We make small parts and assembled modules for household electronics, with our own toolroom and assembly lines, and we want a toy of our own on them. It is a table-top storytelling robot for children of six and up, with a lit face and two picture wings, to sell at about 80 US dollars.

1. Volume is 30,000 a year. The aim is 20 US dollars each, packed, with tooling spread over three years.
2. It tells stories aloud, hears the child and shows a simple face in light. The child chooses stories with one control and has two more, for "back" and "light".
3. All three controls can be worked while the toy stands on a table and nobody holds it. The face and every control survive a thumb push of 50 N.
4. The child can turn each wing all round at the shoulder, raise or lower it by 15 degrees and close it forwards like a book cover. It stays where it is left. The pictures can be felt with a finger.
5. The wings, and every other piece that a child can grip, pass the 67 N tension test of ASTM F963. A wing forced past its travel must not break.
6. It packs complete into a carton 140 mm wide, 85 mm deep and 200 mm high inside. Mass is at most 400 g.
7. It stands on a 10 degree slope.
8. It plays for four hours on a charge and charges at 5 V from USB-C. Plug bodies measure up to 12.35 by 6.5 mm.
9. The battery can be reached only with a tool, and our repair bench can change it without damaging the toy.
10. Use is indoors and dry.

# The design

**What the needs come to**

The hardest load is on a wing. Folded forward to its stop and pulled further inwards by 67 N at its upper outer corner, 36.6 mm from the fold and 46.5 mm above the shoulder, it loads its root with 2.5 N m one way and 3.1 N m the other. A small, light toy must also stand up to a finger on its chest.

**Wings that hold a pose and survive a pull**

1. *No motors.* Three powered movements a wing would mean six small servos and wires through turning joints. That doesn't fit a 20 dollar toy. The wings are set by hand and held by friction, so no wire enters them and the shoulder can turn without end.

2. *Three plain axes, not a ball joint.* A ball is cheaper, but a socket that grips it past its middle can't also let the wing fold a right angle. The carton needs that fold: open, the wings span 2 × (49.5 + 10.5 + 37.8) = 196 mm. Folded, they span 127 mm. The axes are a swivel without end, a lift of 20 degrees each way and a fold of 90 degrees each way.

3. *Friction from springy parts, not from screw torque.* A wing of about 20 g, centred 30 mm from its hinge, asks 0.006 N m.
   - Swivel: an 11 × 1.5 O-ring has 1.2 mm of room, so it is squeezed by a fifth. It slips at about 0.04 N m (37 N × 6.7 mm × 0.16).
   - Lift: two disc springs give 81 N at 0.42 mm high. They slip at about 0.05 N m (2 × 81 N × 1.6 mm × 0.2).
   - Fold: a 3 × 26 coiled spring pin presses in 3.0 mm bores in both wing and knuckle. I estimate 0.25 N m.

4. *Glass-filled nylon for hub and knuckle.* At the pivot, the screw hole and spring seats leave the knuckle's lug section moduli of 29 and 78 mm³. About two thirds of the 2.5 N m is still in the lug there: 1.6 N m / 29 + 3.1 N m / 78 = 95 MPa. ABS yields near 40 MPa. Moist PA6-GF30 breaks at about 110 MPa.

5. *A half bearing in the torso front, closed by a screwed cap.* The finished arm is laid in from behind, and a flange on its journal stops it from pulling out. A snap-in shaft would save two screws but could be pulled out again.

6. *A closed wing, 7 mm thick.* A solid root holds the pin, a spar runs beside it, and a welded cover makes a box. The pictures are separate pieces, raised 2 mm, which a finger feels, and sunk 0.4 mm so that no nail gets under them. Their pegs are melted over inside.

**A chest that is pushed hard**

7. *Rubber before the switch, then a stop.* The dial turns an encoder with a push switch, and the buttons work 1 N tact switches. Each presses through a 2 mm rubber disc, 3.5 mm across. After 0.6 mm of extra travel, at about 12 N (9.6 mm² × 1.2 MPa), its flange lands on a frame screwed to the shell. The other 38 N of the thumb passes the switch by.

8. *Short feet, low cell.* The heel pads reach 25 mm back. At 320 g the toy tips when the chest is pushed with 3.14 N × 25 / 55 = 1.4 N. The buttons' nominal 1 N stays below that, but the dial's push of about 4 N does not. Holding it would take heels 70 mm back, which the 85 mm carton forbids, or 900 g, which the mass limit forbids. As drawn, the dial's push needs a hand on the toy. That stays open: the encoder must lose its push switch, unless you agree to a held push. Either way the software, which isn't part of this model, is to start the chosen story once the dial has rested for two seconds. The cell lies low in the torso's back.

**Sound, face and power**

9. *Speaker in the back of the head.* The chest front is full of controls, and a speaker there would sit beside the microphone. In the head, a 40 mm, 3 W speaker plays through 61 holes into the halo, which lets the sound out behind and through small holes in its front. The microphone sits low on the chest, about 100 mm away.

10. *38 single lights instead of a screen.* A screen costs more and shows more than two eyes and a smile need. Each LED has a light pipe and its own cell in a dark mask behind one tinted polycarbonate visor.

11. *One 1,000 mAh cell.* 3.7 Wh at an estimated mean of 0.85 W gives 4.4 hours. It is clamped under foam, not glued. The charging socket sits in a 14 × 8 mm recess, with corners of 1 mm radius, that takes even a square plug body.

12. *A hollow, fixed neck.* Two flanges and four screws tie head to torso. The bore, about 18 × 10 mm, passes the 13.8 × 4.5 mm plug of the face lead, so leads arrive finished. Nothing is sealed against water, as use is dry.

**Making**

- *ABS, injection moulded:* shells, wings, feet, halo, controls, frames and pictures. At 30,000 a year tooling pays, and colour comes in the plastic, with no painting. Main shells are 2.2 mm thick and split front and back, so bosses and sleeves lie along the pull. Flats have 1 degree of draft.
- *PA6-GF30, moulded:* hubs, with split slides for the journal; knuckles, with a slide for the pin's bore.
- *Polycarbonate, moulded:* visor, in a polished tool, and light pipes.
- *Silicone, pressed:* microphone boot.
- *Die-cut sheet:* cushions, cell bed, foam and cloth.
- *Ultrasonic welds:* wing covers and halo, each on a moulded ridge 0.4 mm high.
- *Circuit boards:* four, in FR4, with their parts soldered on.
- *Bought:* cell, speaker, encoder, switches, springs, pins, O-rings, grip pads and leads. The 46 thread-forming screws come in two diameters, 2.6 and 2.2 mm.

**Assembly and service**

1. Stake the pictures, set the knuckle, press in the fold pin and weld on the wing cover. Add disc springs, hub and pivot screw.
2. Build the face on its light frame, and screw it into the head front behind the visor.
3. Clamp the speaker in the head back. Lay in the ear caps, screw on the neck with its leads, close the head and add the halo.
4. Lay the torso front face down. Add buttons, microphone boot, key board, main board and head, and plug in the leads.
5. Lay in the arms under their caps and screw on the feet. Each foot has its own screw, so nothing is loose before closing.
6. Fit port board and cell to the torso back. Plug in the power lead, whose loop lets the halves lie side by side, and close with four screws.

For a new cell, four screws open the torso and two release the retainer. A damaged wing is changed together with its knuckle, by the pivot screw, since its pin is welded in.

**Check against the brief**

| Need | Verdict |
|---|---|
| 20 dollars | Not costed. Hand-set joints, single LEDs and unpainted mouldings serve it. Parts, labour, packing and tools, spread over 90,000 toys, have to be priced before release. |
| Speech, hearing and face | To be tested in a room. |
| Controls worked unheld | Buttons to be tested: they need 1 N, and the toy tips at 1.4 N, or about 1.2 N with both wings folded back, which leaves little for a stiff switch, so its maker's upper limit must lie below that. Dial turning to be tested. Dial push missed: your answer on the encoder is needed. |
| 50 N thumb push | To be tested. |
| Wing movement | Range met: endless, 20 and 90 degrees. Not all at once, though: for example, a folded wing that is fully raised rests on the head, and one raised and swung back on the head or halo, where its joints slip. |
| Wings stay put | Met by calculation when new: the weakest joint holds 0.04 N m against 0.006. Wear and creep to be tested. |
| 67 N pull | Missed as drawn, also for a wing forced past its travel: the lug reaches 95 of 110 MPa, too close for a part that a child pulls at. It must grow by a fifth in height and thickness, to 95 / 1.2³ = 55 MPa, and the hub's ball must grow around it. Where the ball finds that room has to be worked out: it has 1.2 mm to the dish around it, and less than 1 mm to the mountains of a folded wing. The whole shoulder is then to be tested. With the wing lowered and the swivel turned, 67 N × 81 mm = 5.4 N m over a 7.7 mm bearing puts 700 N on the ABS cap. The stress in it and the load on its screws must be calculated too; then cap and lug are pulled first. Not shown for head, halo, ears, feet, controls and pictures: calculate their hold before ordering their tools, starting with the halo's two screws. |
| Carton | Met: 127 × 72 × 180 mm, wings level and folded. |
| 400 g | 320 g estimated; to be weighed. |
| 10 degree slope | About 17 degrees estimated; to be tested. |
| Four hours | 4.4 hours on an estimated draw; to be tested. |
| USB-C plug | Met: the recess clears even a square body by 0.7 mm, and the port board can shift only 0.15 mm on its screws. A recess of 13 × 7 mm, with corners of 2.5 mm radius, would keep out bodies with corners under about 1.5 mm. Charging at 5 V is to be tested; the port board's charger isn't in the model yet. |
| Battery access | Met: six screws. |

The solid wing root is slow to cool and may show a slight sink beside the hinge; your toolroom should settle its gate and cooling before cutting steel.

The model still has the smaller lug and ball. Please order no tools for the shoulders, the wings or the torso until both are redrawn and the folded wings still clear the ball, and none for the head, halo, ears, feet, controls or pictures until their hold has been calculated.

design.py (build123d, millimetres) builds the pieces and their assembly, and ends with product, the parts list, where each made piece names the folder of its shop programs. Part 1 of 3:

FILE: design.py
"""Storytelling toy robot: a dot face, a speaker halo, three chest controls and two story wings that are posed by hand."""

from functools import cache
from math import acos, atan2, cos, degrees, hypot, pi, radians, sin, tan

from build123d import *

# Shells, frames and boards are drawn as seen from the front: x across, y the height above the floor, z forward from the seam.
# Left and right are the robot's own; its left is +x.

# Mouldings
WALL = 2.2  # shells
THIN = 1.6  # frames, visor and halo
RIB = 1.4
DRAFT = 0.6  # ribs and bores
BOSS_DRAFT, PILOT_DRAFT = 1, 0.7
FLAT_DRAFT = 1  # flats and arches of the shells
LIP_HIGH, LIP_THICK, LIP_PLAY = 1.5, 1, 0.1  # lap joint between front and back shells
DEEP = 36  # ribs and bosses are drawn this far, out through the wall that they stand on
BIG = dict(d=2.6, pilot=2.1, clear=2.9, boss=5.5, well=5.6, tube=8.6, head=4.9, high=2.16)  # thread-forming screw 2.6
SMALL = dict(d=2.2, pilot=1.75, clear=2.5, boss=4.6, well=4.8, tube=7.4, head=4.2, high=1.83)  # thread-forming screw 2.2
BOARD = 1.6
DIRECTOR, MELT_TRAP = (0.8, 0.1, 0.4), (1.35, 0.2)  # the ridge that an ultrasonic weld melts down (foot, crest, height over the seam), and the trough that takes the melt
FINE_LINE = (0.6, 0.25)  # width and depth


def pair(*places):
    """Each place on the left and on the right."""
    return [(hand * x, *rest) for x, *rest in places for hand in (1, -1)]


# Torso
TORSO_HALF, TORSO_LOW, TORSO_HIGH, WAIST = 48, 10, 90.5, 48
TORSO_FULL = (5.2, 3.5, 3)  # fullness of the outline above and below the waist, and at the belly: 2 is an ellipse
TORSO_TAPER, TORSO_LEAN, TORSO_ROUND = 0.09, 0.025, 2.5
TORSO_FRONT = 33
TORSO_BACK, BACK_FLAT = 31, 0.45  # depth, and the share of the outline that stays flat
TORSO_TOP = 88
ARCH_X, ARCH_Y, ARCH_R, ARCH_EDGE = 40, -43, 64, 1.2  # the hollows that the feet stand in
PANEL = [(0, 27), (14, 27.2), (25, 28.4), (33, 32.3), (36.8, 39.5), (38, 50), (38.8, 60), (39.8, 70), (40.4, 79), (40.4, 85)]  # half of the chest panel's outline
PANEL_WIDE, PANEL_DEEP = 0.8, 0.45
SHOULDER_LINE = -5  # the panel's groove goes on over each shoulder, and down to the socket so far behind the seam
TORSO_SCREWS, FOOT_SCREWS = pair((21, 80)), pair((31.5, 28))  # the lower two pass through the feet's tabs
TAB_SCREWS = pair((24.3, 28))  # each holds a foot while the torso is open
WELL_FLOOR = 2

# Chest controls
DIAL_Y, DIAL_D, DIAL_FACE, DIAL_RING, DIAL_PUSH = 55.3, 31.2, 38.8, 23.4, 0.5
DIAL_SLEEVE, DIAL_FLANGE, DIAL_HUB = 26.8, 34, 30.4  # inner end of the sleeve, flange across, inner end of the hub
BUTTONS, BUTTON_D, BUTTON_FACE, BUTTON_TILT = pair((27.5, 52.5)), 13, 32.3, 17
BUTTON_SLEEVE, BUTTON_FLANGE, BUTTON_PUSH = 23.5, 15, 0.25
FLANGE, DIAL_PLAY, BUTTON_PLAY = 1.3, 0.4, 0.25  # thickness of the controls' flanges, and their play in the shell
REST_GAP, OVERTRAVEL = 0.4, 0.6  # before a flange at rest, and behind it when its switch has closed
DIAL_SHOULDER = DIAL_SLEEVE - REST_GAP
CUSHION_D, CUSHION, CUSHION_OFF = 3.5, 2, -0.7  # the rubber disc that takes up the overtravel, and how far it lies off the D-shaft's axis
KEY_Z, KEY_FRAME, KEY_SCREWS = 17.5, 1.5, pair((17, 69.5), (17, 41))  # front of the key board
KEY_PEGS = pair((23.1, 58.4), (23.1, 46.4))  # they stand in the key board's inside corners
ENCODER_BODY, ENCODER_BUSH, ENCODER_FLAT, ENCODER_SHAFT = 6.5, 11.5, 12, 16.5  # EC11 encoder: heights above its board
ENCODER_LUGS, ENCODER_SLOT = 5.6, (2.8, 1.5)  # EC11 encoder: the slots for its two lugs
SHAFT_D, SHAFT_FLAT, SHAFT_PLAY = 6, 4.5, 0.05  # EC11 D-shaft, and its play a side in the dial
TACT_HIGH = 4.3  # 6 x 6 tact switch
BOOT_LONG, BOOT_SQUEEZE = 9.2, 1.2  # 13%, between the key board and its seat
MIC, MIC_SEAT, MIC_PORT, BOOT_D, SOUND_D = (0, 27), 25.5, 0.5, 5, 1.2  # the sound hole lies in the panel's groove

# Boards and cell
MAIN_Z, MAIN_SIZE, MAIN_Y, MAIN_SCREWS = 9, (62, 42), 54, pair((27, 71), (27, 37))
PORT_Z, PORT_SIZE, PORT_Y, PORT_SCREWS = -22.3, (50, 19), 65.5, pair((21.5, 65.5))
USB, USB_HIGH, POWER, POWER_TRAVEL = (8, 61.5), 7.5, (-8, 61.5), 2.2
POWER_BODY, POWER_SLIDER, POWER_PITCH, POWER_HOLE = (12.7, 6.6, 6.4), (3.9, 3), 4.7, 1.6  # SS-12D10 slide switch and its three legs
LAMP, LAMP_D = (17.3, 61.5), 2.5  # the window of the charging lamps
PORT_PLAY = 0.4  # round the socket and the slider
USB_SHELL, USB_MOUTH, USB_RECESS = (8.94, 3.26), (8.34, 2.56), (14, 8)  # USB Type-C receptacle, and room for its plug
CELL_SIZE, CELL_Y, CELL_Z, CELL_PLAY = (52, 34, 6), 40.5, -18.5, 0.5  # 603450 pouch cell with the protection circuit at its end
CELL_BED, CELL_RIBS, CELL_SCREWS = 1, (30.5, CELL_Y, 50.5), pair((31, CELL_Y))
CELL_PAD, CELL_SQUEEZED = (44, 26, 3), 2
RETAINER_Z = CELL_Z + CELL_SIZE[2] + CELL_SQUEEZED
PH_PITCH, PH_DEEP, PH_HIGH, PH_MATED = 2, 4.5, 6, 8  # JST PH plugs and sockets

# Neck
BAND_HALF, BAND_DEEP, HEAD_FLOOR = 27, 13.5, 89.6
STEM, STEM_WALL, STEM_TOP, NECK_PLAY = (11, 6.8), 1.6, 98.4, 0.15  # half sizes
LOWER_FLANGE, UPPER_FLANGE = (14, 8.8), (11.4, 8.8)  # half sizes
NECK_SCREWS, COLLAR_SCREWS, COLLAR_LUG = pair((12.5, 79.5)), pair((14.2, 95.5)), 3  # they draw the collar's lugs onto the torso's front and the head's

# Head. Outlines are (half width, low, high, widest at, fullness above, fullness below).
HEAD_Y = 122
HEAD = (44.7, 87, 160.2, HEAD_Y, 2.34, 2.85)
WINDOW = (36.4, 98.3, 151, HEAD_Y, 2.66, 3)
NAPE = (28, 101, 146, HEAD_Y, 2.3, 2.3)  # the flat of the head's back
# Rows are (z, how far the outline has gone from HEAD to WINDOW or NAPE, the same at the chin).
FACE_ROWS = [(0, 0, 0), (4.5, 0.03, 0.05), (9, 0.09, 0.16), (13, 0.19, 0.31), (16, 0.31, 0.44), (18.3, 0.45, 0.56), (19.6, 0.59, 0.67), (19.9, 0.71, 0.77), (19.4, 0.85, 0.88), (18.3, 1, 1), (17.6, 1.08, 1.08)]
FACE_ROOM = [(0, 0, 0), (4.5, 0.03, 0.05), (9, 0.1, 0.17), (13, 0.21, 0.33), (17, 0.41, 0.53)]
NAPE_ROWS = [(0, 0, 0), (-4, 0.02, 0.04), (-8, 0.06, 0.11), (-11.5, 0.12, 0.2), (-15, 0.23, 0.33), (-18, 0.42, 0.51), (-20, 0.68, 0.73), (-21, 1, 1)]
NAPE_ROOM = [(0, 0, 0), (-4, 0.02, 0.04), (-8, 0.06, 0.11), (-11.5, 0.13, 0.21), (-14.5, 0.25, 0.35), (-17, 0.46, 0.54), (-18.8, 0.86, 0.88)]
BEZEL_ROW, BEZEL_STEP = (12.5, 0.175, 0.29), 0.35  # the line round the visor's surround
VISOR_SEAT, NAPE_Z, NAPE_FLOOR = FACE_ROOM[-1][0], NAPE_ROWS[-1][0], NAPE_ROOM[-1][0]
VISOR_CROWN, VISOR_R, VISOR_Y = 20.3, 330, (WINDOW[1] + WINDOW[2]) / 2
VISOR_BACK, VISOR_LAP, VISOR_PLAY, MASK_GAP = 15.6, 1.5, 0.1, 0.3
CHEEK_LINE = (32.4, 93.8, 3.6)  # the short line under the left cheek: middle and length
HEAD_SCREWS, FRAME_SCREWS, FRAME_SEAT = pair((25.5, 150), (28.3, 97.3)), pair((10, 153.8), (21.5, 96.9)), 9.5
EAR_Y, EAR_D, EAR_FACE, EAR_DISH = 122.5, 16, 47.3, 11
EAR_ROOT, EAR_FLANGE, EAR_RIBS = 40, (18.4, 1.2), (-4, 0, 4)

# Face
DOT_X, DOT_Y, DOT_D, EYE_X, EYE_Y = 2.4, 2.9, 1.6, 16, 125.3
EYE = [(EYE_X + column * DOT_X, EYE_Y + row * DOT_Y) for row in (2, 1, 0, -1, -2) for column in (-1.5, -0.5, 0.5, 1.5) if abs(row) < 2 or abs(column) < 1]
SMILE = [(column * DOT_X, EYE_Y + row * DOT_Y) for column, row in ((0.5, -3), (1.5, -3), (2.3, -2))]
DOTS = pair(*EYE, *SMILE)
MASK_BACK = 16.1
LENS_SIZE, LENS_Y, LENS_FEET = (44, 25, 1.2), 126, pair((7, 136), (16, 115.5))
FACE_Z, FACE_SIZE, FACE_SCREWS, FACE_PINS = 10.5, (59, 32), pair((25.5, HEAD_Y)), pair((12, 136))  # front of the face board

# Speaker and halo
SPEAKER_Y, SPEAKER_D, SPEAKER_RIM, SPEAKER_HIGH = 123, 40, 2.5, 10  # 40 mm speaker
MESH, GASKET, GASKET_SQUEEZED = 0.5, 2, 1.35
SPEAKER_Z = NAPE_FLOOR + MESH + GASKET_SQUEEZED
CLAMP_SCREWS, CLAMP_SEAT = [(0, SPEAKER_Y + way * 25.3) for way in (1, -1)], -12
LEAD_PINS = [(2.6, SPEAKER_Y - 18.9), (6.4, SPEAKER_Y - 18)]  # the speaker pair is held between them
GRILLE_PITCH, GRILLE_RINGS, GRILLE_D = 4, 4, 2.2
HALO_HALF, HALO_RISE, HALO_Y, HALO_Z, HALO_RIM = 53, 50.5, 129.5, -11.5, 3.5
HALO_FOOT = 88.3  # where it ends over the shoulders
HALO_ARCH = (126.7, 36)  # the gap above the head: centre height and radius
HALO_HOLE, HALO_PITCH = 1.8, 6
HALO_ARCS = [(4.7, 5.8, 48), (8, 10, 30), (9.6, 14, 21)]  # distance from the rim at the side and at the crown, and number of holes
HALO_DOME = [(0, 0), (3, 0.8), (6, 3), (8.5, 7), (10.2, 13), (11, 22)]  # depth behind the rim, and how far the outline has drawn in
HALO_SCREWS = pair((25.5, SPEAKER_Y))

# Shoulders. The hub, its cap and the knuckle are drawn about the wing hinge, with x outward.
SHOULDER_X, SHOULDER_Y, SOCKET_D, ARM = 49.5, 68, 21.4, 10.5
DISH_D, DISH_RIM, DISH_FLOOR, DISH_BACK = 21, -5.2, -7.9, -9.6
BALL_R, BALL_NOSE, RECESS_D = 7.5, [(2.4, 7.2), (4.1, 6.1), (5.6, 2.9)], 5.3
JOURNAL_D, BEARING_D, HUB_FLANGE, HUB_END, HUB_BORE, HUB_FLOOR = 13.2, 13.4, (-12.1, -13.9, 15.6), -17.9, 8, -10.6
RING_X, RING_BORE, RING_CORD, RING_GROOVE = -15.9, 11, 1.5, 1.8  # O-ring 11 x 1.5
BEARING, FLANGE_ROOM = (-17.5, -9.8), (-14.2, -11.8, 16.2)  # from and to, and the groove for the hub's flange
CAP_R, CAP_EAR, CAP_X, CAP_Y = 9.8, 3.5, -12.3, 11  # the bearing cap's saddle, the thickness of its ears, and its screws
CAP_SCREWS = pair((SHOULDER_X + CAP_X, SHOULDER_Y + CAP_Y), (SHOULDER_X + CAP_X, SHOULDER_Y - CAP_Y))
FORK_HALF, FORK_HIGH, FORK_FLOOR, PIVOT_SEAT, PIVOT_PILOT = 3, 4.9, -8.7, 4.8, 2.2  # the pocket in the hub's ball, and the pivot screw's seat and pilot
LUG_R, LUG_HALF, TAIL = 4.75, 2.8, -6.8  # the knuckle's lug, and where its tail stops on the pocket's wall
DISC, DISC_FREE, DISC_FITTED = (3.2, 8, 0.3), 0.55, 0.42  # the disc spring on each face of the lug, which may be pressed flat: bore, outside and sheet, and its free and fitted heights
DISC_SEAT = FORK_HALF - DISC_FITTED
PIVOT_LONG, PIVOT_CHAMFER = 12, 0.5  # the pivot screw has a blunt end, as its hole is open behind the ball
BARREL_R, BARREL_HALF, BARREL_ROOT = 3.25, 7, 6.5  # the knuckle's hinge barrel, which is a length of the wing's rim
PIN_D, PIN_LONG, PIN_FREE = 3, 26, 3.2  # ISO 8751 coiled spring pin: its bores, alike in wing and knuckle so that it presses on both, its length, and its size before they close it
LIFT, FOLD = 20, 90  # ranges, each way; the swivel turns all round
POSE = {1: (0, 10, 0), -1: (-7, 10, 72)}  # swivel, droop and fold of the left and the right wing

# Wings, drawn about the fold pin with x outward; the right one is mirrored.
WING = [(-4, 3), (-3.4, -9.6), (4, -25), (16.8, -30), (29.7, -20.4), (34.4, -6.5), (36, 5), (37.3, 18.5), (37.8, 33), (36.6, 46.5), (30.7, 56), (18, 51.8), (4.7, 33.7), (-2.3, 16.8)]
WING_FACE, WING_SEAM, WING_BACK, WING_WALL, WING_EDGE = 3.5, -2, -3.5, 1.8, 1
WING_GROOVE = (2.8, 3.5, 0.4)  # from, to and deep
NOTCH_HALF, NOTCH_DEEP = BARREL_HALF + 0.2, WING_FACE
ROOT, ROOT_PLAY = (-8, 5.7, -13.5, 15.3), 0.15  # the solid root that holds the fold pin: from x to x, from y to y
ROOT_RIBS = [(-7.8, 15), (-3.4, 19), (2.8, 30), (10.9, 31)]  # height, and where each ends
SPAR = (6, 7.6, -20, 27)  # a rib along the root, on which the cover is welded too: from x to x, from y to y
PIN_WAY = [(ROOT[0], ROOT[2]), (ROOT[1], ROOT[2]), (ROOT[1], -21.2), (ROOT[0], -35)]  # the pin goes in through this gap in the rim, which the cover fills
WING_POSTS = [(14, -21), (29, 20), (13, 36), (27, 44)]
RELIEF, RELIEF_WIDE = 0.3, 0.8
LEFT_RELIEF = [((13, 30.2), (19.4, 39.9), (28.2, 32.8)), ((18, 41.5), (23, 42.7), (26.6, 40.5)), ((8.7, 25.5), (10, 26.5), (11.1, 26)), ((11.7, 26), (12.8, 26.7), (13.9, 26)), ((23.1, 16), (26, 13.6), (26.8, 9.4)), ((27.6, 19.2), (28.1, 17), (27.7, 15))]
RIGHT_RELIEF = [((26.5, 41.8), (22.7, 44.9), (19.6, 43.5)), ((11.1, 26.4), (10.4, 24), (10.5, 21.4)), ((7.8, 20.9), (7, 18.8), (7.1, 16.3)), ((26.9, 19.8), (27, 18), (26.1, 16.3))]
COLLAR = (-0.8, 7.6, 9.4, 0.5)  # round the right wing's root: centre, radii and height
ORNAMENT, ORNAMENT_EDGE = 2, 0.8
SEAT, SEAT_PLAY, PEG_D, PEG_HEAD = 0.4, 0.1, 2.4, (4, 1.3)  # each ornament is sunk into the wing, so that no nail gets under its edge
# Each ornament: its wing, place, turn and pegs.
ORNAMENTS = {"Small sun": (1, (21.5, 26.8), 0, [(0, 2.3), (0, -2.3)]), "Mountains": (1, (15.8, 3), 0, [(-3.4, -3.3), (9, -5.5), (4.5, 4.6), (-2.2, 12.5)]),
             "Large sun": (-1, (-21.3, 31), 0, [(4.5 * sin(k * 2 * pi / 3), 4.5 * cos(k * 2 * pi / 3)) for k in range(3)]),
             "Cloud": (-1, (-17.7, 6.6), 13, [(-4.5, 0), (4.5, 0), (1, 7.2)]), "Rainbow": (-1, (-16.7, -12.2), 11, [(-4.6, 0), (4.6, 0), (0, 4.7)])}
SMALL_SUN, LARGE_SUN = 9, 15
PEAKS = [(-11, -7.8), (13, -10.4), (4.4, 12.4), (1.9, 7.6), (-2.2, 20), (-5.4, 8.2), (-8, 12.8)]  # the first corner is drawn in to clear the knuckle's barrel, and the hub's ball when the wing is folded
RIDGES = [[(-8.2, 3.1), (-7.2, 2.8), (-5.5, 6.6), (-1.1, -0.1), (1.9, 6.3), (5.9, -7.8)], [(-1.1, -0.1), (0.9, -5.5)]]

# Feet, drawn upright about their own middle with x outward
FOOT_X, SOLE_LOW, SOLE_HIGH, FOOT_FULL, FOOT_WALL = 26.7, 0.8, 6, 2.8, 2
FOOT_ROWS = [(SOLE_HIGH, 14.6, 27.5), (11, 14.2, 26.3), (16, 13.4, 24), (22, 12, 19.8)]  # height, half width, half length
FOOT_TAB, SOLE_SCREWS, SOLE_SEAT = (15.2, 3, 32.5), [(0, 9), (0, -9)], 4.2
TAB_X = 28.4  # the tab's middle, from the robot's
PADS, PAD_D, PAD_HIGH = [(0, 21.5), (0, -21.5)], 8, 1.5

FRONT = Location(Plane.XZ)
UPRIGHT = (Align.CENTER, Align.CENTER, Align.MIN)


def slope(angle):
    return tan(radians(angle))


def oval(half, low, high, mid, above, below, taper=0):
    """A full oval, widest at mid; taper draws its upper half in."""
    points = []
    for k in range(40):
        c, s = sin(k * pi / 20), -cos(k * pi / 20)
        full, rise = (above, high - mid) if s > 0 else (below, mid - low)
        r = (abs(c) ** full + abs(s) ** full) ** (-1 / full)
        points.append((half * r * c * (1 - taper * max(r * s, 0) ** 2), mid + rise * r * s))
    return Face(Wire([Edge.make_spline(points, periodic=True, parameters=list(range(41)))]))


def inside(outline, by):
    half, low, high, *rest = outline
    return oval(half - by, low + by, high - by, *rest)


def plan(half, long, full):
    return oval(half, -long, long, 0, full, full)


def at(z, face):
    return Pos(0, 0, z) * face


def posts(places, d, tip, root, draft=BOSS_DRAFT, mode=Mode.ADD):
    """Round posts or holes along z, d across at the tip and growing toward the root."""
    long = abs(root - tip)
    radii = (d / 2, d / 2 + long * slope(draft))
    with Locations(*[(x, y, (tip + root) / 2) for x, y in places]):
        if draft:
            Cone(*(radii if root > tip else radii[::-1]), long, mode=mode)
        else:
            Cylinder(d / 2, long, mode=mode)


def holes(places, d, start, end, draft=0):
    posts(places, d, start, end, draft, Mode.SUBTRACT)


def pilots(places, screw, mouth, floor):
    """Drafted pilot holes for thread-forming screws, each with a lead-in."""
    holes(places, screw["pilot"] - 2 * (abs(floor - mouth) - 3) * slope(PILOT_DRAFT), floor, mouth, PILOT_DRAFT)
    holes(places, screw["pilot"], mouth + (0.4 if floor > mouth else -0.4), mouth, 35)


def ribs(spans, tip, root, mode=Mode.ADD):
    """Drafted ribs or pockets along z; each span is (x0, x1, y0, y1) at the tip."""
    grow = 2 * abs(root - tip) * slope(DRAFT)
    for x0, x1, y0, y1 in spans:
        middle, wide, high = ((x0 + x1) / 2, (y0 + y1) / 2), abs(x1 - x0), abs(y1 - y0)
        loft([Pos(*middle, tip) * Face.make_rect(wide, high), Pos(*middle, root) * Face.make_rect(wide + grow, high + grow)], ruled=True, mode=mode)


def both(*spans):
    return [(hand * x0, hand * x1, y0, y1) for x0, x1, y0, y1 in spans for hand in (1, -1)]


def across(spans, y, d, mode=Mode.SUBTRACT):
    """Round seats along x, lying in the seam; each span is (x0, x1), on both sides."""
    for x0, x1 in spans:
        with Locations(*pair(((x0 + x1) / 2, y))):
            Cylinder(d / 2, x1 - x0, rotation=(0, 90, 0), mode=mode)


def turned(profile, axis=Axis.Z, mode=Mode.ADD):
    """Revolves (radius, z) about z, or (x, radius) about x."""
    with BuildSketch(Plane.XZ if axis == Axis.Z else Plane.XY) as section:
        with BuildLine():
            Polyline(*profile, close=True)
        make_face()
    revolve(section.sketch, axis, mode=mode)


def tangent(point, r):
    """The angle at which a line from point touches the top of a circle about the origin."""
    x, y = point
    return degrees(atan2(y, x) - acos(r / hypot(x, y)))


def director(section, inset, z, way, beside):
    """The energy director of a weld, in its trough: it runs round the outline at inset on the seam at z, points toward way, and leaves out what lies in beside."""
    (foot, crest, high), (wide, deep) = DIRECTOR, MELT_TRAP
    for low, top, reach, mode in ((wide, wide, 0.1, Mode.SUBTRACT), (foot, crest, high, Mode.ADD)):
        with BuildPart(mode=Mode.PRIVATE) as band:
            for side, how in ((-1, Mode.ADD), (1, Mode.SUBTRACT)):
                loft([at(z - way * deep, section(inset + side * low / 2)), at(z + way * reach, section(inset + side * top / 2))], ruled=True, mode=how)
            add(beside, mode=Mode.SUBTRACT)
        add(band.part, mode=mode)


def straight_director(x, low, high, z):
    """The same along y, pointing toward +z."""
    (foot, crest, rise), (wide, deep) = DIRECTOR, MELT_TRAP
    with Locations((x, (low + high) / 2, z)):
        Box(wide, high - low, 2 * deep, mode=Mode.SUBTRACT)
    loft([Pos(x, (low + high) / 2, level) * Face.make_rect(across, high - low) for level, across in ((z - deep, foot), (z + rise, crest))], ruled=True)


def grille(y):
    """A hole in the middle and rings of six, twelve and so on."""
    return [(0, y)] + [(ring * GRILLE_PITCH * cos(k * pi / 3 / ring), y + ring * GRILLE_PITCH * sin(k * pi / 3 / ring)) for ring in range(1, GRILLE_RINGS + 1) for k in range(6 * ring)]


def flat(y, up, side):
    """The plane of a drafted flat at height y, looking up (1) or down (-1), on the front (1) or back (-1) shell."""
    return Plane((0, y, 0), z_dir=(0, up, side * slope(FLAT_DRAFT)))


# ---------------------------------------------------------------- skins

def torso_section(size, inset):
    above, below, belly = TORSO_FULL
    return oval((TORSO_HALF - inset) * size, WAIST - (WAIST - TORSO_LOW - inset) * size, WAIST + (TORSO_HIGH - WAIST - inset) * size, WAIST,
                belly + (above - belly) * size, belly + (below - belly) * size, TORSO_TAPER)


@cache
def torso_body(side, inset=0):
    """The front (1) or back (-1) half of the torso, solid, or what lies inset under its skin."""
    depth, share, last = (TORSO_FRONT, 0, 83) if side > 0 else (TORSO_BACK, BACK_FLAT, 87)
    sections = []
    for angle in (0, 6, 14, 24, 35, 46, 57, 67, 76, last):
        rise, width = (f(radians(angle)) ** (2 / TORSO_ROUND) for f in (sin, cos))
        sections.append(at(side * (depth - inset) * rise, torso_section((share + (1 - share) * width) * (1 - TORSO_LEAN * rise), inset)))
    with BuildPart() as body:
        loft(sections)
        holes(pair((ARCH_X, ARCH_Y)), 2 * (ARCH_R + inset - slope(FLAT_DRAFT)), -side, side * DEEP, FLAT_DRAFT)
        if not inset:
            fillet([edge for face in body.faces().filter_by(GeomType.CONE) for edge in face.edges() if edge.bounding_box().size.Z > 1], ARCH_EDGE)
        split(bisect_by=flat(TORSO_TOP - inset, 1, side), keep=Keep.BOTTOM)
    return body.part


def torso_rim(inset):
    with BuildSketch() as rim:
        add(torso_section(1, inset))
        with Locations(*pair((ARCH_X, ARCH_Y))):
            Circle(ARCH_R + inset, mode=Mode.SUBTRACT)
        split(bisect_by=Plane.XZ.offset(inset - TORSO_TOP), keep=Keep.TOP)
    return rim.sketch


def head_section(row, inset=0):
    z, share, chin = row
    goal = WINDOW if z >= 0 else NAPE
    return inside([a + (b - a) * (chin if k == 1 else share) for k, (a, b) in enumerate(zip(HEAD, goal))], inset)


@cache
def head_body(side, inset=0):
    """The front (1) or back (-1) half of the head, solid, or what lies inset under its skin."""
    skin, room = (FACE_ROWS, FACE_ROOM) if side > 0 else (NAPE_ROWS, NAPE_ROOM)
    with BuildPart() as body:
        loft([at(row[0], head_section(row, inset)) for row in (room if inset else skin)])
        split(bisect_by=flat(HEAD_FLOOR + inset, -1, side), keep=Keep.BOTTOM)
    return body.part


def head_rim(inset):
    with BuildSketch() as rim:
        add(inside(HEAD, inset))
        split(bisect_by=Plane.XZ.offset(-HEAD_FLOOR - inset), keep=Keep.BOTTOM)
    return rim.sketch


def halo_section(inset):
    return oval(HALO_HALF - inset, HALO_Y - HALO_RISE + inset, HALO_Y + HALO_RISE - inset, HALO_Y, 2, 2)


@cache
def halo_body(inset=0):
    """The halo's dome, solid, or what lies inset under its skin."""
    deep = HALO_DOME[-1][0]
    with BuildPart() as body:
        loft([at(HALO_Z - HALO_RIM - back * (1 - inset / deep), halo_section(0.3 + drawn + inset * (1 - back / deep / 2))) for back, drawn in HALO_DOME])
        split(bisect_by=Plane((0, HALO_FOOT + inset, HALO_Z - HALO_RIM), z_dir=(0, -1, -slope(FLAT_DRAFT))), keep=Keep.BOTTOM)
    return body.part


@cache
def foot_body(inset=0):
    with BuildPart() as body:
        loft([at(z, plan(half - inset, long - inset, FOOT_FULL)) for z, half, long in FOOT_ROWS])
        with Locations((ARCH_X - FOOT_X, 0, ARCH_Y)):
            Cylinder(ARCH_R - inset, 2 * DEEP, rotation=(90, 0, 0), mode=Mode.INTERSECT)
    return body.part


@cache
def wing_section(inset):
    edge = Edge.make_spline(WING, periodic=True)
    points = [edge @ (k / 48) + Vector(0, 0, inset).cross(edge % (k / 48)) for k in range(48)]
    return Face(Wire([Edge.make_spline(points, periodic=True, parameters=list(range(49)))]))


def neck_stem(play=0):
    """The collar's stem, standing through both seams."""
    with BuildPart() as stem:
        extrude(Plane.XZ.offset(-STEM_TOP - 0.5) * plan(STEM[0] + play, STEM[1] + play, 2.5), 16, dir=(0, -1, 0))
    return stem.part


def lap(rim, side):
    """The lip of a back shell, or the rebate of a front shell."""
    outer = WALL - LIP_THICK - LIP_PLAY
    with BuildSketch() as ring:
        add(rim(outer - LIP_PLAY * (side > 0)))
        add(rim(WALL + side * LIP_PLAY), mode=Mode.SUBTRACT)
    with BuildPart() as joint:
        extrude(ring.sketch, LIP_HIGH + LIP_PLAY * (side > 0), dir=(0, 0, 1))
    return joint.part


def shoulder_frames(hand):
    """Where the hub, the knuckle and the wing of one side stand."""
    swivel, droop, fold = POSE[hand]
    hub = FRONT * Pos(hand * SHOULDER_X, SHOULDER_Y) * Rot(swivel, 0, 0)
    knuckle = hub * Rot(0, 0, -hand * droop)
    outward = Rot(0, 0, 90 - hand * 90)
    return hub * outward, knuckle * outward, knuckle * Pos(hand * ARM, 0) * Rot(0, -hand * fold, 0)


# ---------------------------------------------------------------- torso

BOSS_FLOOR = KEY_Z + KEY_FRAME


def bearing_bore():
    """The bore for the hub's journal, with a lead-in at the seam for its O-ring."""
    start, end = BEARING
    with BuildPart() as bore:
        with BuildSketch(Plane.YZ.offset(start - 0.5)):
            Circle(BEARING_D / 2)
            RegularPolygon(BEARING_D / 2 + 0.6, 4)
        extrude(amount=end - start + 1)
    return bore.part


def shoulder_bearings():
    """A box of ribs behind each shoulder: two half bearings with the hub's flange between them, and the bosses for their cap."""
    (start, end), (inner, outer, across_flange) = BEARING, FLANGE_ROOM
    with BuildPart() as boxes:
        ribs(both((SHOULDER_X + start, SHOULDER_X + end, SHOULDER_Y - CAP_R, SHOULDER_Y + CAP_R)), 0, DEEP)
        posts(CAP_SCREWS, BIG["boss"] - 0.2, 0, DEEP, DRAFT)
        ribs(both((SHOULDER_X + CAP_X, TORSO_HALF, SHOULDER_Y + CAP_Y, SHOULDER_Y + CAP_Y + 6)), 0.5, DEEP)
        ribs(both((SHOULDER_X + inner + 0.25, SHOULDER_X + outer - 0.25, SHOULDER_Y - across_flange / 2, SHOULDER_Y + across_flange / 2)), 26, -1, Mode.SUBTRACT)
        for hand in (1, -1):
            add(Pos(hand * SHOULDER_X, SHOULDER_Y) * Rot(0, 0, 90 - hand * 90) * bearing_bore(), mode=Mode.SUBTRACT)
        holes(BUTTONS, BUTTON_FLANGE + 0.6, BUTTON_SLEEVE, -1, DRAFT)  # the way in for the buttons and the key frame
    return boxes.part


def fine_line(section, z, place, long, turn):
    """A short groove along a shell's outline at z; section(inset) is that outline."""
    wide, deep = FINE_LINE
    with BuildPart() as line:
        with BuildSketch(Plane.XY.offset(z - wide / 2)):
            with Locations(place):
                Rectangle(long, 4, rotation=turn)
            add(section(deep), mode=Mode.SUBTRACT)
        extrude(amount=wide, dir=(0, 0, 1))
    return line.part


def torso_openings():
    """What is cut out of the seam: the shoulders' sockets, the neck, and the slots for the feet's tabs."""
    with BuildPart() as tools:
        across([(SHOULDER_X + DISH_BACK + 0.2, SHOULDER_X + 3)], SHOULDER_Y, SOCKET_D, Mode.ADD)
        add(neck_stem(0.1))
        with Locations(*pair((TAB_X, FOOT_SCREWS[0][1] - 4))):
            Box(FOOT_TAB[0] + 0.6, 17.6, FOOT_TAB[1] + 0.45)
    return tools.part


def lip_gaps(*gaps):
    """Ends the lip short of each opening in the seam: (x, y, wide, high)."""
    for x, y, wide, high in gaps:
        with Locations((x, y, 0)):
            Box(wide, high, 2 * LIP_HIGH + 1, mode=Mode.SUBTRACT)


@cache
def make_torso_front():
    with BuildPart() as fittings:
        add(shoulder_bearings())
        # bosses for the closing screws, tied to the wall, for the neck and the feet, tied to those, and for the key and main boards
        posts(TORSO_SCREWS + NECK_SCREWS, BIG["boss"], 0, DEEP)
        posts(FOOT_SCREWS + TAB_SCREWS, BIG["boss"], FOOT_TAB[1] / 2, DEEP)
        ribs([(x - 0.6, x + 0.6, y, y + 12) for x, y in TORSO_SCREWS] + [(x - 0.6, x + 0.6, y - 12, y) for x, y in FOOT_SCREWS], 3, DEEP)
        ribs([(x, to, y - 0.8, y + 0.8) for (x, y), (to, _) in zip(NECK_SCREWS + TAB_SCREWS, TORSO_SCREWS + FOOT_SCREWS)], 3, DEEP)
        posts(MAIN_SCREWS, BIG["boss"], MAIN_Z, DEEP)
        posts(KEY_SCREWS, BIG["boss"], BOSS_FLOOR, DEEP)
        for places, mouth in ((TORSO_SCREWS + NECK_SCREWS + CAP_SCREWS, 0), (FOOT_SCREWS + TAB_SCREWS, FOOT_TAB[1] / 2), (MAIN_SCREWS, MAIN_Z), (KEY_SCREWS, BOSS_FLOOR)):
            pilots(places, BIG, mouth, DEEP)
        # sleeves that guide the dial and the buttons, and the cup for the microphone's boot
        posts([(0, DIAL_Y)], DIAL_D + 4, DIAL_SLEEVE, DEEP)
        posts(BUTTONS, BUTTON_D + 3.4, BUTTON_SLEEVE, DEEP)
        ribs([(x * (1 - 7.5 / abs(x)) - 1.6, x * (1 - 7.5 / abs(x)) + 1.6, y - 1, y + 1) for x, y in BUTTONS], BUTTON_SLEEVE + 3.2, BUTTON_SLEEVE - 1, Mode.SUBTRACT)
        posts([MIC], BOOT_D + 2.8, MIC_SEAT - 2.5, DEEP)
        holes([MIC], BOOT_D + 0.2, MIC_SEAT, MIC_SEAT - 3, 3)
    with BuildPart() as room:
        add(torso_body(1, WALL))
        add(fittings.part, mode=Mode.SUBTRACT)
    with BuildSketch() as line:
        with BuildLine():
            middle = Spline([(-x, y) for x, y in PANEL[:0:-1]] + PANEL, mode=Mode.PRIVATE)
            upper, lower = (Spline([middle @ (k / 40) + Vector(0, 0, way * PANEL_WIDE / 2).cross(middle % (k / 40)) for k in range(41)]) for way in (1, -1))
            for end in (0, 1):
                Line(upper @ end, lower @ end)
        make_face()
    with BuildPart() as groove:
        extrude(line.sketch, DEEP, dir=(0, 0, 1))
        add(torso_body(1, PANEL_DEEP), mode=Mode.SUBTRACT)
    with BuildPart() as shell:
        add(torso_body(1))
        add(groove.part, mode=Mode.SUBTRACT)
        add(room.part, mode=Mode.SUBTRACT)
        add(lap(torso_rim, 1), mode=Mode.SUBTRACT)
        add(torso_openings(), mode=Mode.SUBTRACT)
        holes([(0, DIAL_Y)], DIAL_D + 2 * DIAL_PLAY, TORSO_FRONT + 1, DIAL_SLEEVE - 1, DRAFT)
        holes(BUTTONS, BUTTON_D + 2 * BUTTON_PLAY, TORSO_FRONT, BUTTON_SLEEVE - 0.5, DRAFT)
        holes(BUTTONS, BUTTON_FLANGE + 0.5, BUTTON_SLEEVE, BUTTON_SLEEVE - 2)
        holes([MIC], SOUND_D, MIC_SEAT - 1, DEEP)
    return shell.part


def torso_wells(grown=0):
    """The screw wells of the torso's back."""
    with BuildPart() as wells:
        posts(TORSO_SCREWS, BIG["well"] + grown, -WELL_FLOOR + grown / 2, -DEEP)
        posts(FOOT_SCREWS, BIG["well"] + grown, -FOOT_TAB[1] / 2 - WELL_FLOOR + grown / 2, -DEEP)
    return wells.part


def shoulder_lines():
    """From the seam back over each shoulder, and down to its socket."""
    x, (wide, deep) = PANEL[-1][0], FINE_LINE
    with BuildPart() as lines:
        with BuildSketch(Plane.XY.offset(SHOULDER_LINE - wide / 2)):
            with Locations(*pair((x, SHOULDER_Y + 14))):
                Rectangle(PANEL_WIDE, 8)
        extrude(amount=wide / 2 - SHOULDER_LINE)
        with Locations(*pair((x + 4, SHOULDER_Y + 13, SHOULDER_LINE))):
            Box(8, 10, wide)
        add(torso_body(-1, deep), mode=Mode.SUBTRACT)
    return lines.part


@cache
def make_torso_back():
    wide, high, thick = CELL_SIZE
    with BuildPart() as fittings:
        posts(TORSO_SCREWS, BIG["tube"], 0, -DEEP)
        posts(FOOT_SCREWS, BIG["tube"], -FOOT_TAB[1] / 2, -DEEP)
        ribs([(x - 0.6, x + 0.6, y, y + 12) for x, y in TORSO_SCREWS] + [(x - 0.6, x + 0.6, y - 12, y) for x, y in FOOT_SCREWS], -4, -DEEP)
        # the cell's bed lies on three ribs, between their ends
        ribs([(-wide / 2 - 3, wide / 2 + 3, y - 0.6, y + 0.6) for y in CELL_RIBS], CELL_Z + thick - 1, -DEEP)
        ribs([(-wide / 2 - CELL_PLAY, wide / 2 + CELL_PLAY, y - 1.2, y + 1.2) for y in CELL_RIBS], CELL_Z - CELL_BED, CELL_Z + thick, Mode.SUBTRACT)
        posts(CELL_SCREWS, BIG["boss"], RETAINER_Z, -DEEP)
        pilots(CELL_SCREWS, BIG, RETAINER_Z, -DEEP)
        posts(PORT_SCREWS, SMALL["boss"], PORT_Z, -DEEP)
        pilots(PORT_SCREWS, SMALL, PORT_Z, -DEEP)
    with BuildPart() as room:
        add(torso_body(-1, WALL))
        add(fittings.part, mode=Mode.SUBTRACT)
    with BuildPart() as lip:
        add(lap(torso_rim, -1))
        lip_gaps(*pair((SHOULDER_X - 3, SHOULDER_Y, 12, SOCKET_D + 1), (TAB_X, 20, FOOT_TAB[0] + 1.6, 10)), (0, TORSO_TOP, 2 * STEM[0] + 1.2, 8))
    with BuildPart() as shell:
        add(torso_body(-1))
        add(room.part, mode=Mode.SUBTRACT)
        add(lip.part)
        add(torso_openings(), mode=Mode.SUBTRACT)
        add(torso_wells(), mode=Mode.SUBTRACT)
        holes(TORSO_SCREWS + FOOT_SCREWS, BIG["clear"], 1, -6)
        add(shoulder_lines(), mode=Mode.SUBTRACT)
        holes([LAMP], LAMP_D, PORT_Z, -TORSO_BACK - 1)
        # charging socket with room for its plug, and the power switch's slot
        with BuildSketch(Plane.XY.offset(-TORSO_BACK - 1)):
            with Locations(USB):
                SlotOverall(USB_SHELL[0] + 2 * PORT_PLAY, USB_SHELL[1] + 2 * PORT_PLAY)
            with Locations(POWER):
                RectangleRounded(POWER_SLIDER[0] + POWER_TRAVEL + 2 * PORT_PLAY, POWER_SLIDER[1] + 2 * PORT_PLAY, 0.5)
        extrude(amount=WALL + 2, mode=Mode.SUBTRACT)
        with BuildSketch(Plane.XY.offset(PORT_Z - POWER_BODY[2] - 0.5)):  # relief for the switch's body
            with Locations(POWER):
                RectangleRounded(POWER_BODY[0] + 1.5, POWER_BODY[1] + 1.5, 0.8)
        extrude(amount=1.5, mode=Mode.SUBTRACT)
        with BuildSketch(Plane.XY.offset(PORT_Z - USB_HIGH)):
            with Locations(USB):
                RectangleRounded(*USB_RECESS, 1)
        extrude(amount=-2, mode=Mode.SUBTRACT)
    return shell.part


@cache
def make_neck_collar():
    """A spool: its flanges lie inside the head and the torso, and its middle band shows between them. Two lugs are screwed to each, so that the head can't rock."""
    with BuildPart() as collar:
        add(neck_stem())
        low, high = TORSO_TOP - WALL - NECK_PLAY, HEAD_FLOOR + WALL + NECK_PLAY
        for side in (1, -1):
            split(bisect_by=flat(STEM_TOP, 1, side), keep=Keep.BOTTOM)
        for (half, deep), y0, y1 in ((LOWER_FLANGE, low - WALL, low), ((BAND_HALF, BAND_DEEP), TORSO_TOP, HEAD_FLOOR), (UPPER_FLANGE, high, high + WALL)):
            fall = 15 * slope(FLAT_DRAFT)
            with BuildPart(mode=Mode.PRIVATE) as flange:
                with BuildSketch(Plane.YZ):
                    Polygon((y0, 0), (y0 + fall, -15), (y1 - fall, -15), (y1, 0), (y1 - fall, 15), (y0 + fall, 15), align=None)
                extrude(amount=DEEP, both=True)
                extrude(Plane.XZ.offset(-y1 - 1) * plan(half, deep, 2.5), y1 - y0 + 2, dir=(0, -1, 0), mode=Mode.INTERSECT)
            add(flange.part)
        for side in (1, -1):
            split(bisect_by=flat(low - WALL, -1, side), keep=Keep.BOTTOM)
        with BuildSketch():  # the lugs
            for x, y in NECK_SCREWS:
                with Locations((x, y + 1.4)):
                    RectangleRounded(BIG["boss"] + 0.5, 8.8, 1.5)
            for x, y in COLLAR_SCREWS:
                with Locations((x * (1 - 1.4 / abs(x)), y)):
                    RectangleRounded(8, SMALL["boss"] + 0.6, 1)
        extrude(amount=-COLLAR_LUG, taper=DRAFT)
        holes(NECK_SCREWS, BIG["clear"], -COLLAR_LUG, 0)
        holes(COLLAR_SCREWS, SMALL["clear"], -COLLAR_LUG, 0)
        add(neck_bore(), mode=Mode.SUBTRACT)
    return collar.part


def neck_bore():
    """The way for the face lead and the speaker pair."""
    with BuildPart() as bore:
        with BuildSketch(Plane.XZ.offset(-STEM_TOP - 1)):
            SlotOverall(*[2 * (half - STEM_WALL) for half in STEM])
        extrude(amount=17, taper=FLAT_DRAFT)
    return bore.part


# ---------------------------------------------------------------- controls

@cache
def make_dial():
    r, ring, shoulder = DIAL_D / 2, DIAL_RING / 2, DIAL_SHOULDER
    floor = KEY_Z + ENCODER_SHAFT + CUSHION
    with BuildPart() as dial:
        turned([(0, DIAL_FACE - 0.4), (ring - 1, DIAL_FACE - 0.4), (ring - 0.6, DIAL_FACE - 0.8), (ring, DIAL_FACE), (r - 0.6, DIAL_FACE), (r, TORSO_FRONT), (r + 0.1, shoulder),
                (DIAL_FLANGE / 2, shoulder), (DIAL_FLANGE / 2, shoulder - FLANGE), (r - 1.7, shoulder - FLANGE), (r - 2.2, floor), (4.5, floor), (4.4, DIAL_HUB), (0, DIAL_HUB)])
        fillet(dial.edges().group_by(Axis.Z)[-1].sort_by(SortBy.LENGTH)[-1], 1.3)
        with BuildSketch(Plane.XY.offset(DIAL_HUB)):  # sliding seat for the encoder's 6 mm D-shaft: the flat turns it, and the floor pushes it through the cushion
            Circle(SHAFT_D / 2 + SHAFT_PLAY)
            split(bisect_by=Plane.XZ.offset(SHAFT_D / 2 - SHAFT_FLAT - SHAFT_PLAY), keep=Keep.TOP)
        extrude(amount=floor - DIAL_HUB, mode=Mode.SUBTRACT)
        holes([(0, 0)], SHAFT_D - 0.1, DIAL_HUB + 0.5, DIAL_HUB, 40)
    return dial.part


BUTTON_TOP = Plane((0, 0, BUTTON_FACE), x_dir=(cos(radians(BUTTON_TILT)), 0, -sin(radians(BUTTON_TILT))), z_dir=(sin(radians(BUTTON_TILT)), 0, cos(radians(BUTTON_TILT))))


def button_cap():
    """A hollow cap whose top follows the chest, falling toward +x."""
    seat = KEY_Z + TACT_HIGH
    with BuildPart() as hollow:
        posts([(0, 0)], BUTTON_D - 3.6, BUTTON_FACE + 3, seat - 1, DRAFT)
        split(bisect_by=BUTTON_TOP.offset(-2), keep=Keep.BOTTOM)
        posts([(0, 0)], 3, seat + CUSHION, BUTTON_FACE + 3, mode=Mode.SUBTRACT)  # the pin that presses the switch through its cushion
    with BuildPart() as cap:
        posts([(0, 0)], BUTTON_D - 0.1, BUTTON_FACE + 3, seat, DRAFT)
        split(bisect_by=BUTTON_TOP, keep=Keep.BOTTOM)
        fillet(cap.faces().sort_by(Axis.Z)[-1].edges(), 0.9)
        posts([(0, 0)], BUTTON_FLANGE, seat + FLANGE, seat, 0)
        ribs([(-BUTTON_D / 2 - 0.8, -BUTTON_D / 2 + 0.5, -0.75, 0.75)], BUTTON_SLEEVE + 2.6, seat + 0.5)  # key against turning
        add(hollow.part, mode=Mode.SUBTRACT)
    return cap.part


@cache
def make_light_button():
    with BuildPart() as button:
        add(button_cap())
        with BuildSketch(BUTTON_TOP.offset(-0.2)):  # a sun in low relief
            Circle(1.8)
            with PolarLocations(3.4, 8):
                SlotOverall(1.7, 0.7)
        extrude(amount=RELIEF + 0.2, dir=(0, 0, 1))
    return button.part


@cache
def make_back_button():
    with BuildPart() as button:
        add(button_cap())
        with Locations(BUTTON_TOP.offset(0.25).location):  # a ring sunk round its middle
            Torus(3, 0.7, mode=Mode.SUBTRACT)
    return button.part


@cache
def make_key_frame():
    """Three rings on a web. A hard push squeezes a control's cushion by OVERTRAVEL, at about 12 N;
    then its flange lands on its ring, and the rest goes past the switch into the shell's four bosses."""
    button_stop = KEY_Z + TACT_HIGH - BUTTON_PUSH
    with BuildPart() as frame:
        with BuildSketch(Plane.XY.offset(KEY_Z)):
            with Locations((0, DIAL_Y)):
                Circle(DIAL_FLANGE / 2 + 1.5)
            with Locations((0, BUTTONS[0][1])):
                SlotCenterToCenter(2 * BUTTONS[0][0], BUTTON_FLANGE + 0.3)
            for screw in KEY_SCREWS:
                SlotCenterPoint((Vector(screw) + Vector(0, DIAL_Y)) / 2, screw, BIG["tube"])
        extrude(amount=KEY_FRAME)
        posts(KEY_SCREWS, BIG["tube"] - 0.3, BOSS_FLOOR + 1.2, BOSS_FLOOR)  # cups that find the bosses
        holes(KEY_SCREWS, BIG["boss"] + 0.15, BOSS_FLOOR, BOSS_FLOOR + 1.2, 15)
        ribs(both(*[(DIAL_FLANGE / 2 - 2, BUTTONS[0][0] - 3, BUTTONS[0][1] + y - 0.8, BUTTONS[0][1] + y + 0.8) for y in (-4, 4)]), button_stop - OVERTRAVEL - 0.2, KEY_Z + 1)
        for places, d, top in (([(0, DIAL_Y)], DIAL_FLANGE, DIAL_SHOULDER - FLANGE - DIAL_PUSH), (BUTTONS, BUTTON_FLANGE, button_stop)):
            posts(places, d, top - OVERTRAVEL, KEY_Z + 1, 1.5)
            holes(places, d - 2.8, KEY_Z, top, 1.5)
        holes(KEY_SCREWS, BIG["clear"], KEY_Z, BOSS_FLOOR)
        posts(KEY_PEGS, 1.6, KEY_Z - 2.8, KEY_Z, 3)
    return frame.part


@cache
def make_key_cushion():
    with BuildPart() as cushion:
        Cylinder(CUSHION_D / 2, CUSHION, align=UPRIGHT)
    return cushion.part


@cache
def make_microphone_boot():
    """Seals the way from the sound hole to the microphone's port."""
    with BuildPart() as boot:
        turned([(1, 0), (BOOT_D / 2, 0), (BOOT_D / 2, BOOT_LONG - 0.4), (BOOT_D / 2 - 0.4, BOOT_LONG), (0.9, BOOT_LONG)])
    return boot.part


@cache
def make_cell_retainer():
    """A ribbed plate over the cell, whose two lips keep it from sliding up or down."""
    reach, span = CELL_SIZE[1] / 2 + CELL_PLAY, CELL_SCREWS[0][0]
    with BuildPart() as retainer:
        with BuildSketch(Plane.XY.offset(RETAINER_Z)):
            with Locations((0, CELL_Y)):
                RectangleRounded(2 * span + 7.5, 10.4, 1.5)
                RectangleRounded(CELL_PAD[0] + 2, CELL_PAD[1] + 2, 2)
                Rectangle(33, 2 * (reach + THIN))
        extrude(amount=THIN)
        ribs([(-16, 16, CELL_Y + way * (reach + 0.1), CELL_Y + way * (reach + THIN - 0.1)) for way in (1, -1)], RETAINER_Z - 5.5, RETAINER_Z + 0.5)
        ribs([(-span - 2, span + 2, CELL_Y + way * 3.6, CELL_Y + way * 4.8) for way in (1, -1)], RETAINER_Z + THIN + 2, RETAINER_Z + THIN)
        holes(CELL_SCREWS, BIG["clear"], RETAINER_Z, RETAINER_Z + THIN)
    return retainer.part


@cache
def make_cell_bed():
    """A stiff sheet that bears the pouch on its whole face."""
    with BuildPart() as bed:
        with BuildSketch():
            RectangleRounded(*CELL_SIZE[:2], 3)
        extrude(amount=CELL_BED)
    return bed.part


@cache
def make_cell_pad():
    with BuildPart() as pad:
        with BuildSketch():
            RectangleRounded(*CELL_PAD[:2], 2)
        extrude(amount=CELL_PAD[2])
    return pad.part


# ---------------------------------------------------------------- head

def head_openings():
    with BuildPart() as tools:
        across([(EAR_ROOT + 0.5, EAR_FACE + 1)], EAR_Y, EAR_D + 0.3, Mode.ADD)
        add(neck_stem(0.1))
    return tools.part


def ear_seats(side):
    """Three slotted ribs behind each ear take its flange."""
    ribs(both(*[(EAR_ROOT - 1.65, HEAD[0] + 1, EAR_Y + y - RIB / 2, EAR_Y + y + RIB / 2) for y in EAR_RIBS]), 0, side * 22)
    across([(EAR_ROOT - 0.1, EAR_ROOT + EAR_FLANGE[1] + 0.1)], EAR_Y, EAR_FLANGE[0] + 0.4)


def webbed(places, screw, tip):
    """Bosses that are joined to the head's wall over their whole width."""
    for x, y in places:
        out = Vector(x / HEAD[0] ** 2, (y - HEAD_Y) / 32 ** 2).normalized()
        with BuildSketch(Plane.XY.offset(VISOR_SEAT + 1)) as foot:
            SlotCenterPoint(Vector(x, y) + out * 4, (x, y), screw["boss"] + 2 * (VISOR_SEAT + 1 - tip) * slope(DRAFT))
        extrude(foot.sketch, VISOR_SEAT + 1 - tip, dir=(0, 0, -1), taper=DRAFT)


@cache
def make_head_front():
    with BuildPart() as fittings:
        ear_seats(1)
        webbed(HEAD_SCREWS + COLLAR_SCREWS, SMALL, 0)
        webbed(FRAME_SCREWS, SMALL, FRAME_SEAT)
        pilots(HEAD_SCREWS + COLLAR_SCREWS, SMALL, 0, FRAME_SEAT + 6)
        pilots(FRAME_SCREWS, SMALL, FRAME_SEAT, FRAME_SEAT + 6)
    with BuildPart() as room:
        add(head_body(1, WALL))
        add(fittings.part, mode=Mode.SUBTRACT)
    with BuildPart() as step:
        extrude(at(BEZEL_ROW[0], head_section(BEZEL_ROW, -2)), 6, dir=(0, 0, 1))
        extrude(at(BEZEL_ROW[0], head_section(BEZEL_ROW, BEZEL_STEP)), 6, dir=(0, 0, 1), mode=Mode.SUBTRACT)
    with BuildPart() as shell:
        add(head_body(1))
        add(step.part, mode=Mode.SUBTRACT)
        add(fine_line(lambda inset: head_section(FACE_ROWS[1], inset), FACE_ROWS[1][0], CHEEK_LINE[:2], CHEEK_LINE[2], 30), mode=Mode.SUBTRACT)
        add(room.part, mode=Mode.SUBTRACT)
        extrude(at(VISOR_SEAT - 0.5, inside(WINDOW, -0.1)), 5, dir=(0, 0, 1), mode=Mode.SUBTRACT)
        add(lap(head_rim, 1), mode=Mode.SUBTRACT)
        add(head_openings(), mode=Mode.SUBTRACT)
    return shell.part


def head_wells(grown=0):
    """The screw wells of the head's back, and the pilot holes for the halo's screws."""
    with BuildPart() as wells:
        posts(HEAD_SCREWS, SMALL["well"] + grown, -THIN + grown / 2, NAPE_Z - 1)
        posts(HALO_SCREWS, SMALL["pilot"] - 0.1 + grown, NAPE_Z + 6 + grown / 2, NAPE_Z - 1)
    return wells.part

@cache
def make_head_back():
    with BuildPart() as fittings:
        ear_seats(-1)
        posts(HEAD_SCREWS, SMALL["tube"], 0, NAPE_Z)
        # the speaker's seat, and bosses for its clamp and for the halo
        posts([(0, SPEAKER_Y)], SPEAKER_D + 3.2, SPEAKER_Z + SPEAKER_RIM + 1, NAPE_Z, 1.5)
        holes([(0, SPEAKER_Y)], SPEAKER_D + 0.15, NAPE_Z, SPEAKER_Z + SPEAKER_RIM + 1, 1.5)
        posts(CLAMP_SCREWS, SMALL["boss"], CLAMP_SEAT, NAPE_Z)
        pilots(CLAMP_SCREWS, SMALL, CLAMP_SEAT, NAPE_Z)
        posts(HALO_SCREWS, SMALL["boss"], NAPE_Z + 7.4, NAPE_Z)
    with BuildPart() as room:
        add(head_body(-1, WALL))
        add(fittings.part, mode=Mode.SUBTRACT)
    with BuildPart() as lip:
        add(lap(head_rim, -1))
        lip_gaps(*pair((HEAD[0] - 2, EAR_Y, 8, EAR_FLANGE[0] + 1)), (0, HEAD_FLOOR, 2 * STEM[0] + 1.2, 8))
    with BuildPart() as shell:
        add(head_body(-1))
        add(room.part, mode=Mode.SUBTRACT)
        add(lip.part)
        add(head_openings(), mode=Mode.SUBTRACT)
        add(head_wells(), mode=Mode.SUBTRACT)
        holes(HEAD_SCREWS, SMALL["clear"], 1, -3)
        holes(grille(SPEAKER_Y), GRILLE_D, NAPE_Z - 1, NAPE_FLOOR + 1)
    return shell.part


@cache
def make_ear_cap():
    """Drawn along z, from its flange."""
    r, top = EAR_D / 2, EAR_FACE - EAR_ROOT
    with BuildPart() as ear:
        turned([(0, top - 0.4), (EAR_DISH / 2 - 0.4, top - 0.4), (EAR_DISH / 2, top), (r - 0.1, top), (r, EAR_FLANGE[1]), (EAR_FLANGE[0] / 2, EAR_FLANGE[1]), (EAR_FLANGE[0] / 2, 0),
                (r - THIN, 0), (r - THIN - 0.15, top - 2), (0, top - 2)])
        fillet(ear.edges().group_by(Axis.Z)[-1].sort_by(SortBy.LENGTH)[-1], 1.1)
    return ear.part


def mask_face(x, y):
    return VISOR_CROWN - THIN - MASK_GAP - (x ** 2 + (y - VISOR_Y) ** 2) / (2 * VISOR_R)


def visor_dome(inset):
    with BuildPart() as dome:
        loft([at(z, inside(WINDOW, inset + (z - VISOR_BACK) * slope(1))) for z in (VISOR_BACK - inset, VISOR_CROWN + 1)], ruled=True)
        with Locations((0, VISOR_Y, VISOR_CROWN - VISOR_R)):
            Sphere(VISOR_R - inset, rotation=(90, 0, 0), mode=Mode.INTERSECT)
    return dome.part


@cache
def make_visor():
    """One unbroken window of tinted polycarbonate; the dots shine through it."""
    with BuildPart() as visor:
        extrude(at(VISOR_BACK, inside(WINDOW, -VISOR_LAP)), VISOR_SEAT - VISOR_BACK, dir=(0, 0, 1))
        holes(HEAD_SCREWS + FRAME_SCREWS + COLLAR_SCREWS, SMALL["boss"] + 0.9, VISOR_BACK, VISOR_SEAT)  # the flange is notched round the bosses
        add(visor_dome(0))
        add(visor_dome(THIN), mode=Mode.SUBTRACT)
    return visor.part


def light_room(grown=0):
    """The hollow of the light frame."""
    with BuildPart() as room:
        add(visor_dome(THIN + MASK_GAP + 1.2 - grown))
        split(bisect_by=Plane.XY.offset(MASK_BACK + grown), keep=Keep.BOTTOM)
        loft([at(FRAME_SEAT - THIN - 1, inside(WINDOW, 1.2 - grown)), at(VISOR_BACK - THIN + grown, inside(WINDOW, 1.4 - grown))], ruled=True)
    return room.part


@cache
def make_light_frame():
    """A dark tray whose rim keeps the visor in its window. Its domed floor is the mask, with a cell for each dot."""
    back = FRAME_SEAT - THIN
    with BuildPart() as frame:
        loft([at(back, inside(WINDOW, -0.2)), at(VISOR_BACK - VISOR_PLAY, inside(WINDOW, 0))], ruled=True)
        add(visor_dome(THIN + MASK_GAP))
        with BuildSketch(Plane.XY.offset(back)):  # ears for its four screws
            for screw in FRAME_SCREWS:
                SlotCenterPoint(Vector(screw) + Vector(0, 2.5 if screw[1] < HEAD_Y else -2), screw, SMALL["boss"])
        extrude(amount=THIN)
        add(light_room(), mode=Mode.SUBTRACT)
        holes(FRAME_SCREWS, SMALL["clear"], back, FRAME_SEAT)
        # two bosses and two pins carry the face board; the pins also guide the diffuser into the cells
        posts(FACE_SCREWS, SMALL["boss"], FACE_Z, MASK_BACK + 0.3)
        pilots(FACE_SCREWS, SMALL, FACE_Z, MASK_BACK)
        posts(FACE_PINS, 2.6, FACE_Z, MASK_BACK)
        posts(FACE_PINS, 1.5, FACE_Z - 2, FACE_Z, 2)
        holes(DOTS, DOT_D + 0.25, MASK_BACK, VISOR_CROWN)
    return frame.part


@cache
def make_dot_diffuser():
    """A milky plate with a short light pipe from each LED into its cell in the mask, behind the visor. Each LED shows as a dot of its own."""
    wide, high, thick = LENS_SIZE
    with BuildPart() as lens:
        with BuildSketch(Plane.XY.offset(MASK_BACK - thick)):
            with Locations((0, LENS_Y)):
                RectangleRounded(wide, high, 2)
        extrude(amount=thick)
        for x, y in DOTS:
            posts([(x, y)], DOT_D, mask_face(x, y), MASK_BACK, DRAFT)
        chamfer([edge for edge in lens.edges().filter_by(GeomType.CIRCLE) if edge.center().Z > MASK_BACK + 1], 0.2)
        posts(DOTS, 1.3, FACE_Z + 1.1, MASK_BACK - thick, 1)  # each ends just over its LED
        posts(LENS_FEET, 2, FACE_Z, MASK_BACK - thick, 1)
        holes(FACE_PINS, 3.1, MASK_BACK - thick, MASK_BACK)
    return lens.part


@cache
def make_speaker_clamp():
    """A ring on the speaker's rim, with two ears."""
    with BuildPart() as clamp:
        with BuildSketch(Plane.XY.offset(CLAMP_SEAT)):
            with Locations((0, SPEAKER_Y)):
                Circle(SPEAKER_D / 2)
                SlotCenterToCenter(2 * (CLAMP_SCREWS[0][1] - SPEAKER_Y), 6, rotation=90)
        extrude(amount=THIN)
        posts([(0, SPEAKER_Y)], SPEAKER_D - 0.3, SPEAKER_Z + SPEAKER_RIM, CLAMP_SEAT, 1)
        holes([(0, SPEAKER_Y)], SPEAKER_D - 3.6, CLAMP_SEAT + THIN, SPEAKER_Z, 1)
        holes(CLAMP_SCREWS, SMALL["clear"], CLAMP_SEAT, CLAMP_SEAT + THIN)
        posts(LEAD_PINS, 1.4, CLAMP_SEAT + 6.5, CLAMP_SEAT + THIN)
    return clamp.part


@cache
def make_speaker_gasket():
    with BuildPart() as gasket:
        with BuildSketch():
            Circle(SPEAKER_D / 2)
            Circle(SPEAKER_D / 2 - 3, mode=Mode.SUBTRACT)
        extrude(amount=GASKET)
    return gasket.part


@cache
def make_speaker_mesh():
    with BuildPart() as mesh:
        Cylinder(SPEAKER_D / 2, MESH, align=UPRIGHT)
    return mesh.part


# ---------------------------------------------------------------- halo

HALO_HOLES = [((HALO_HALF - side) * sin(turn), HALO_Y + (HALO_RISE - crown) * cos(turn)) for side, crown, count in HALO_ARCS for turn in (radians(HALO_PITCH * (k - (count - 1) / 2)) for k in range(count))]
HALO_SEAM, HALO_REAR = HALO_Z - HALO_RIM, HALO_Z - HALO_RIM - HALO_DOME[-1][0]


def halo_opening(play):
    """Where the head stands through the halo."""
    with BuildSketch() as opening:
        add(head_section(NAPE_ROWS[3], -play))
        with Locations((0, HALO_ARCH[0])):
            Circle(HALO_ARCH[1])
        with Locations((0, HALO_FOOT)):
            Rectangle(2 * BAND_HALF - 2, 24)
    return opening.sketch
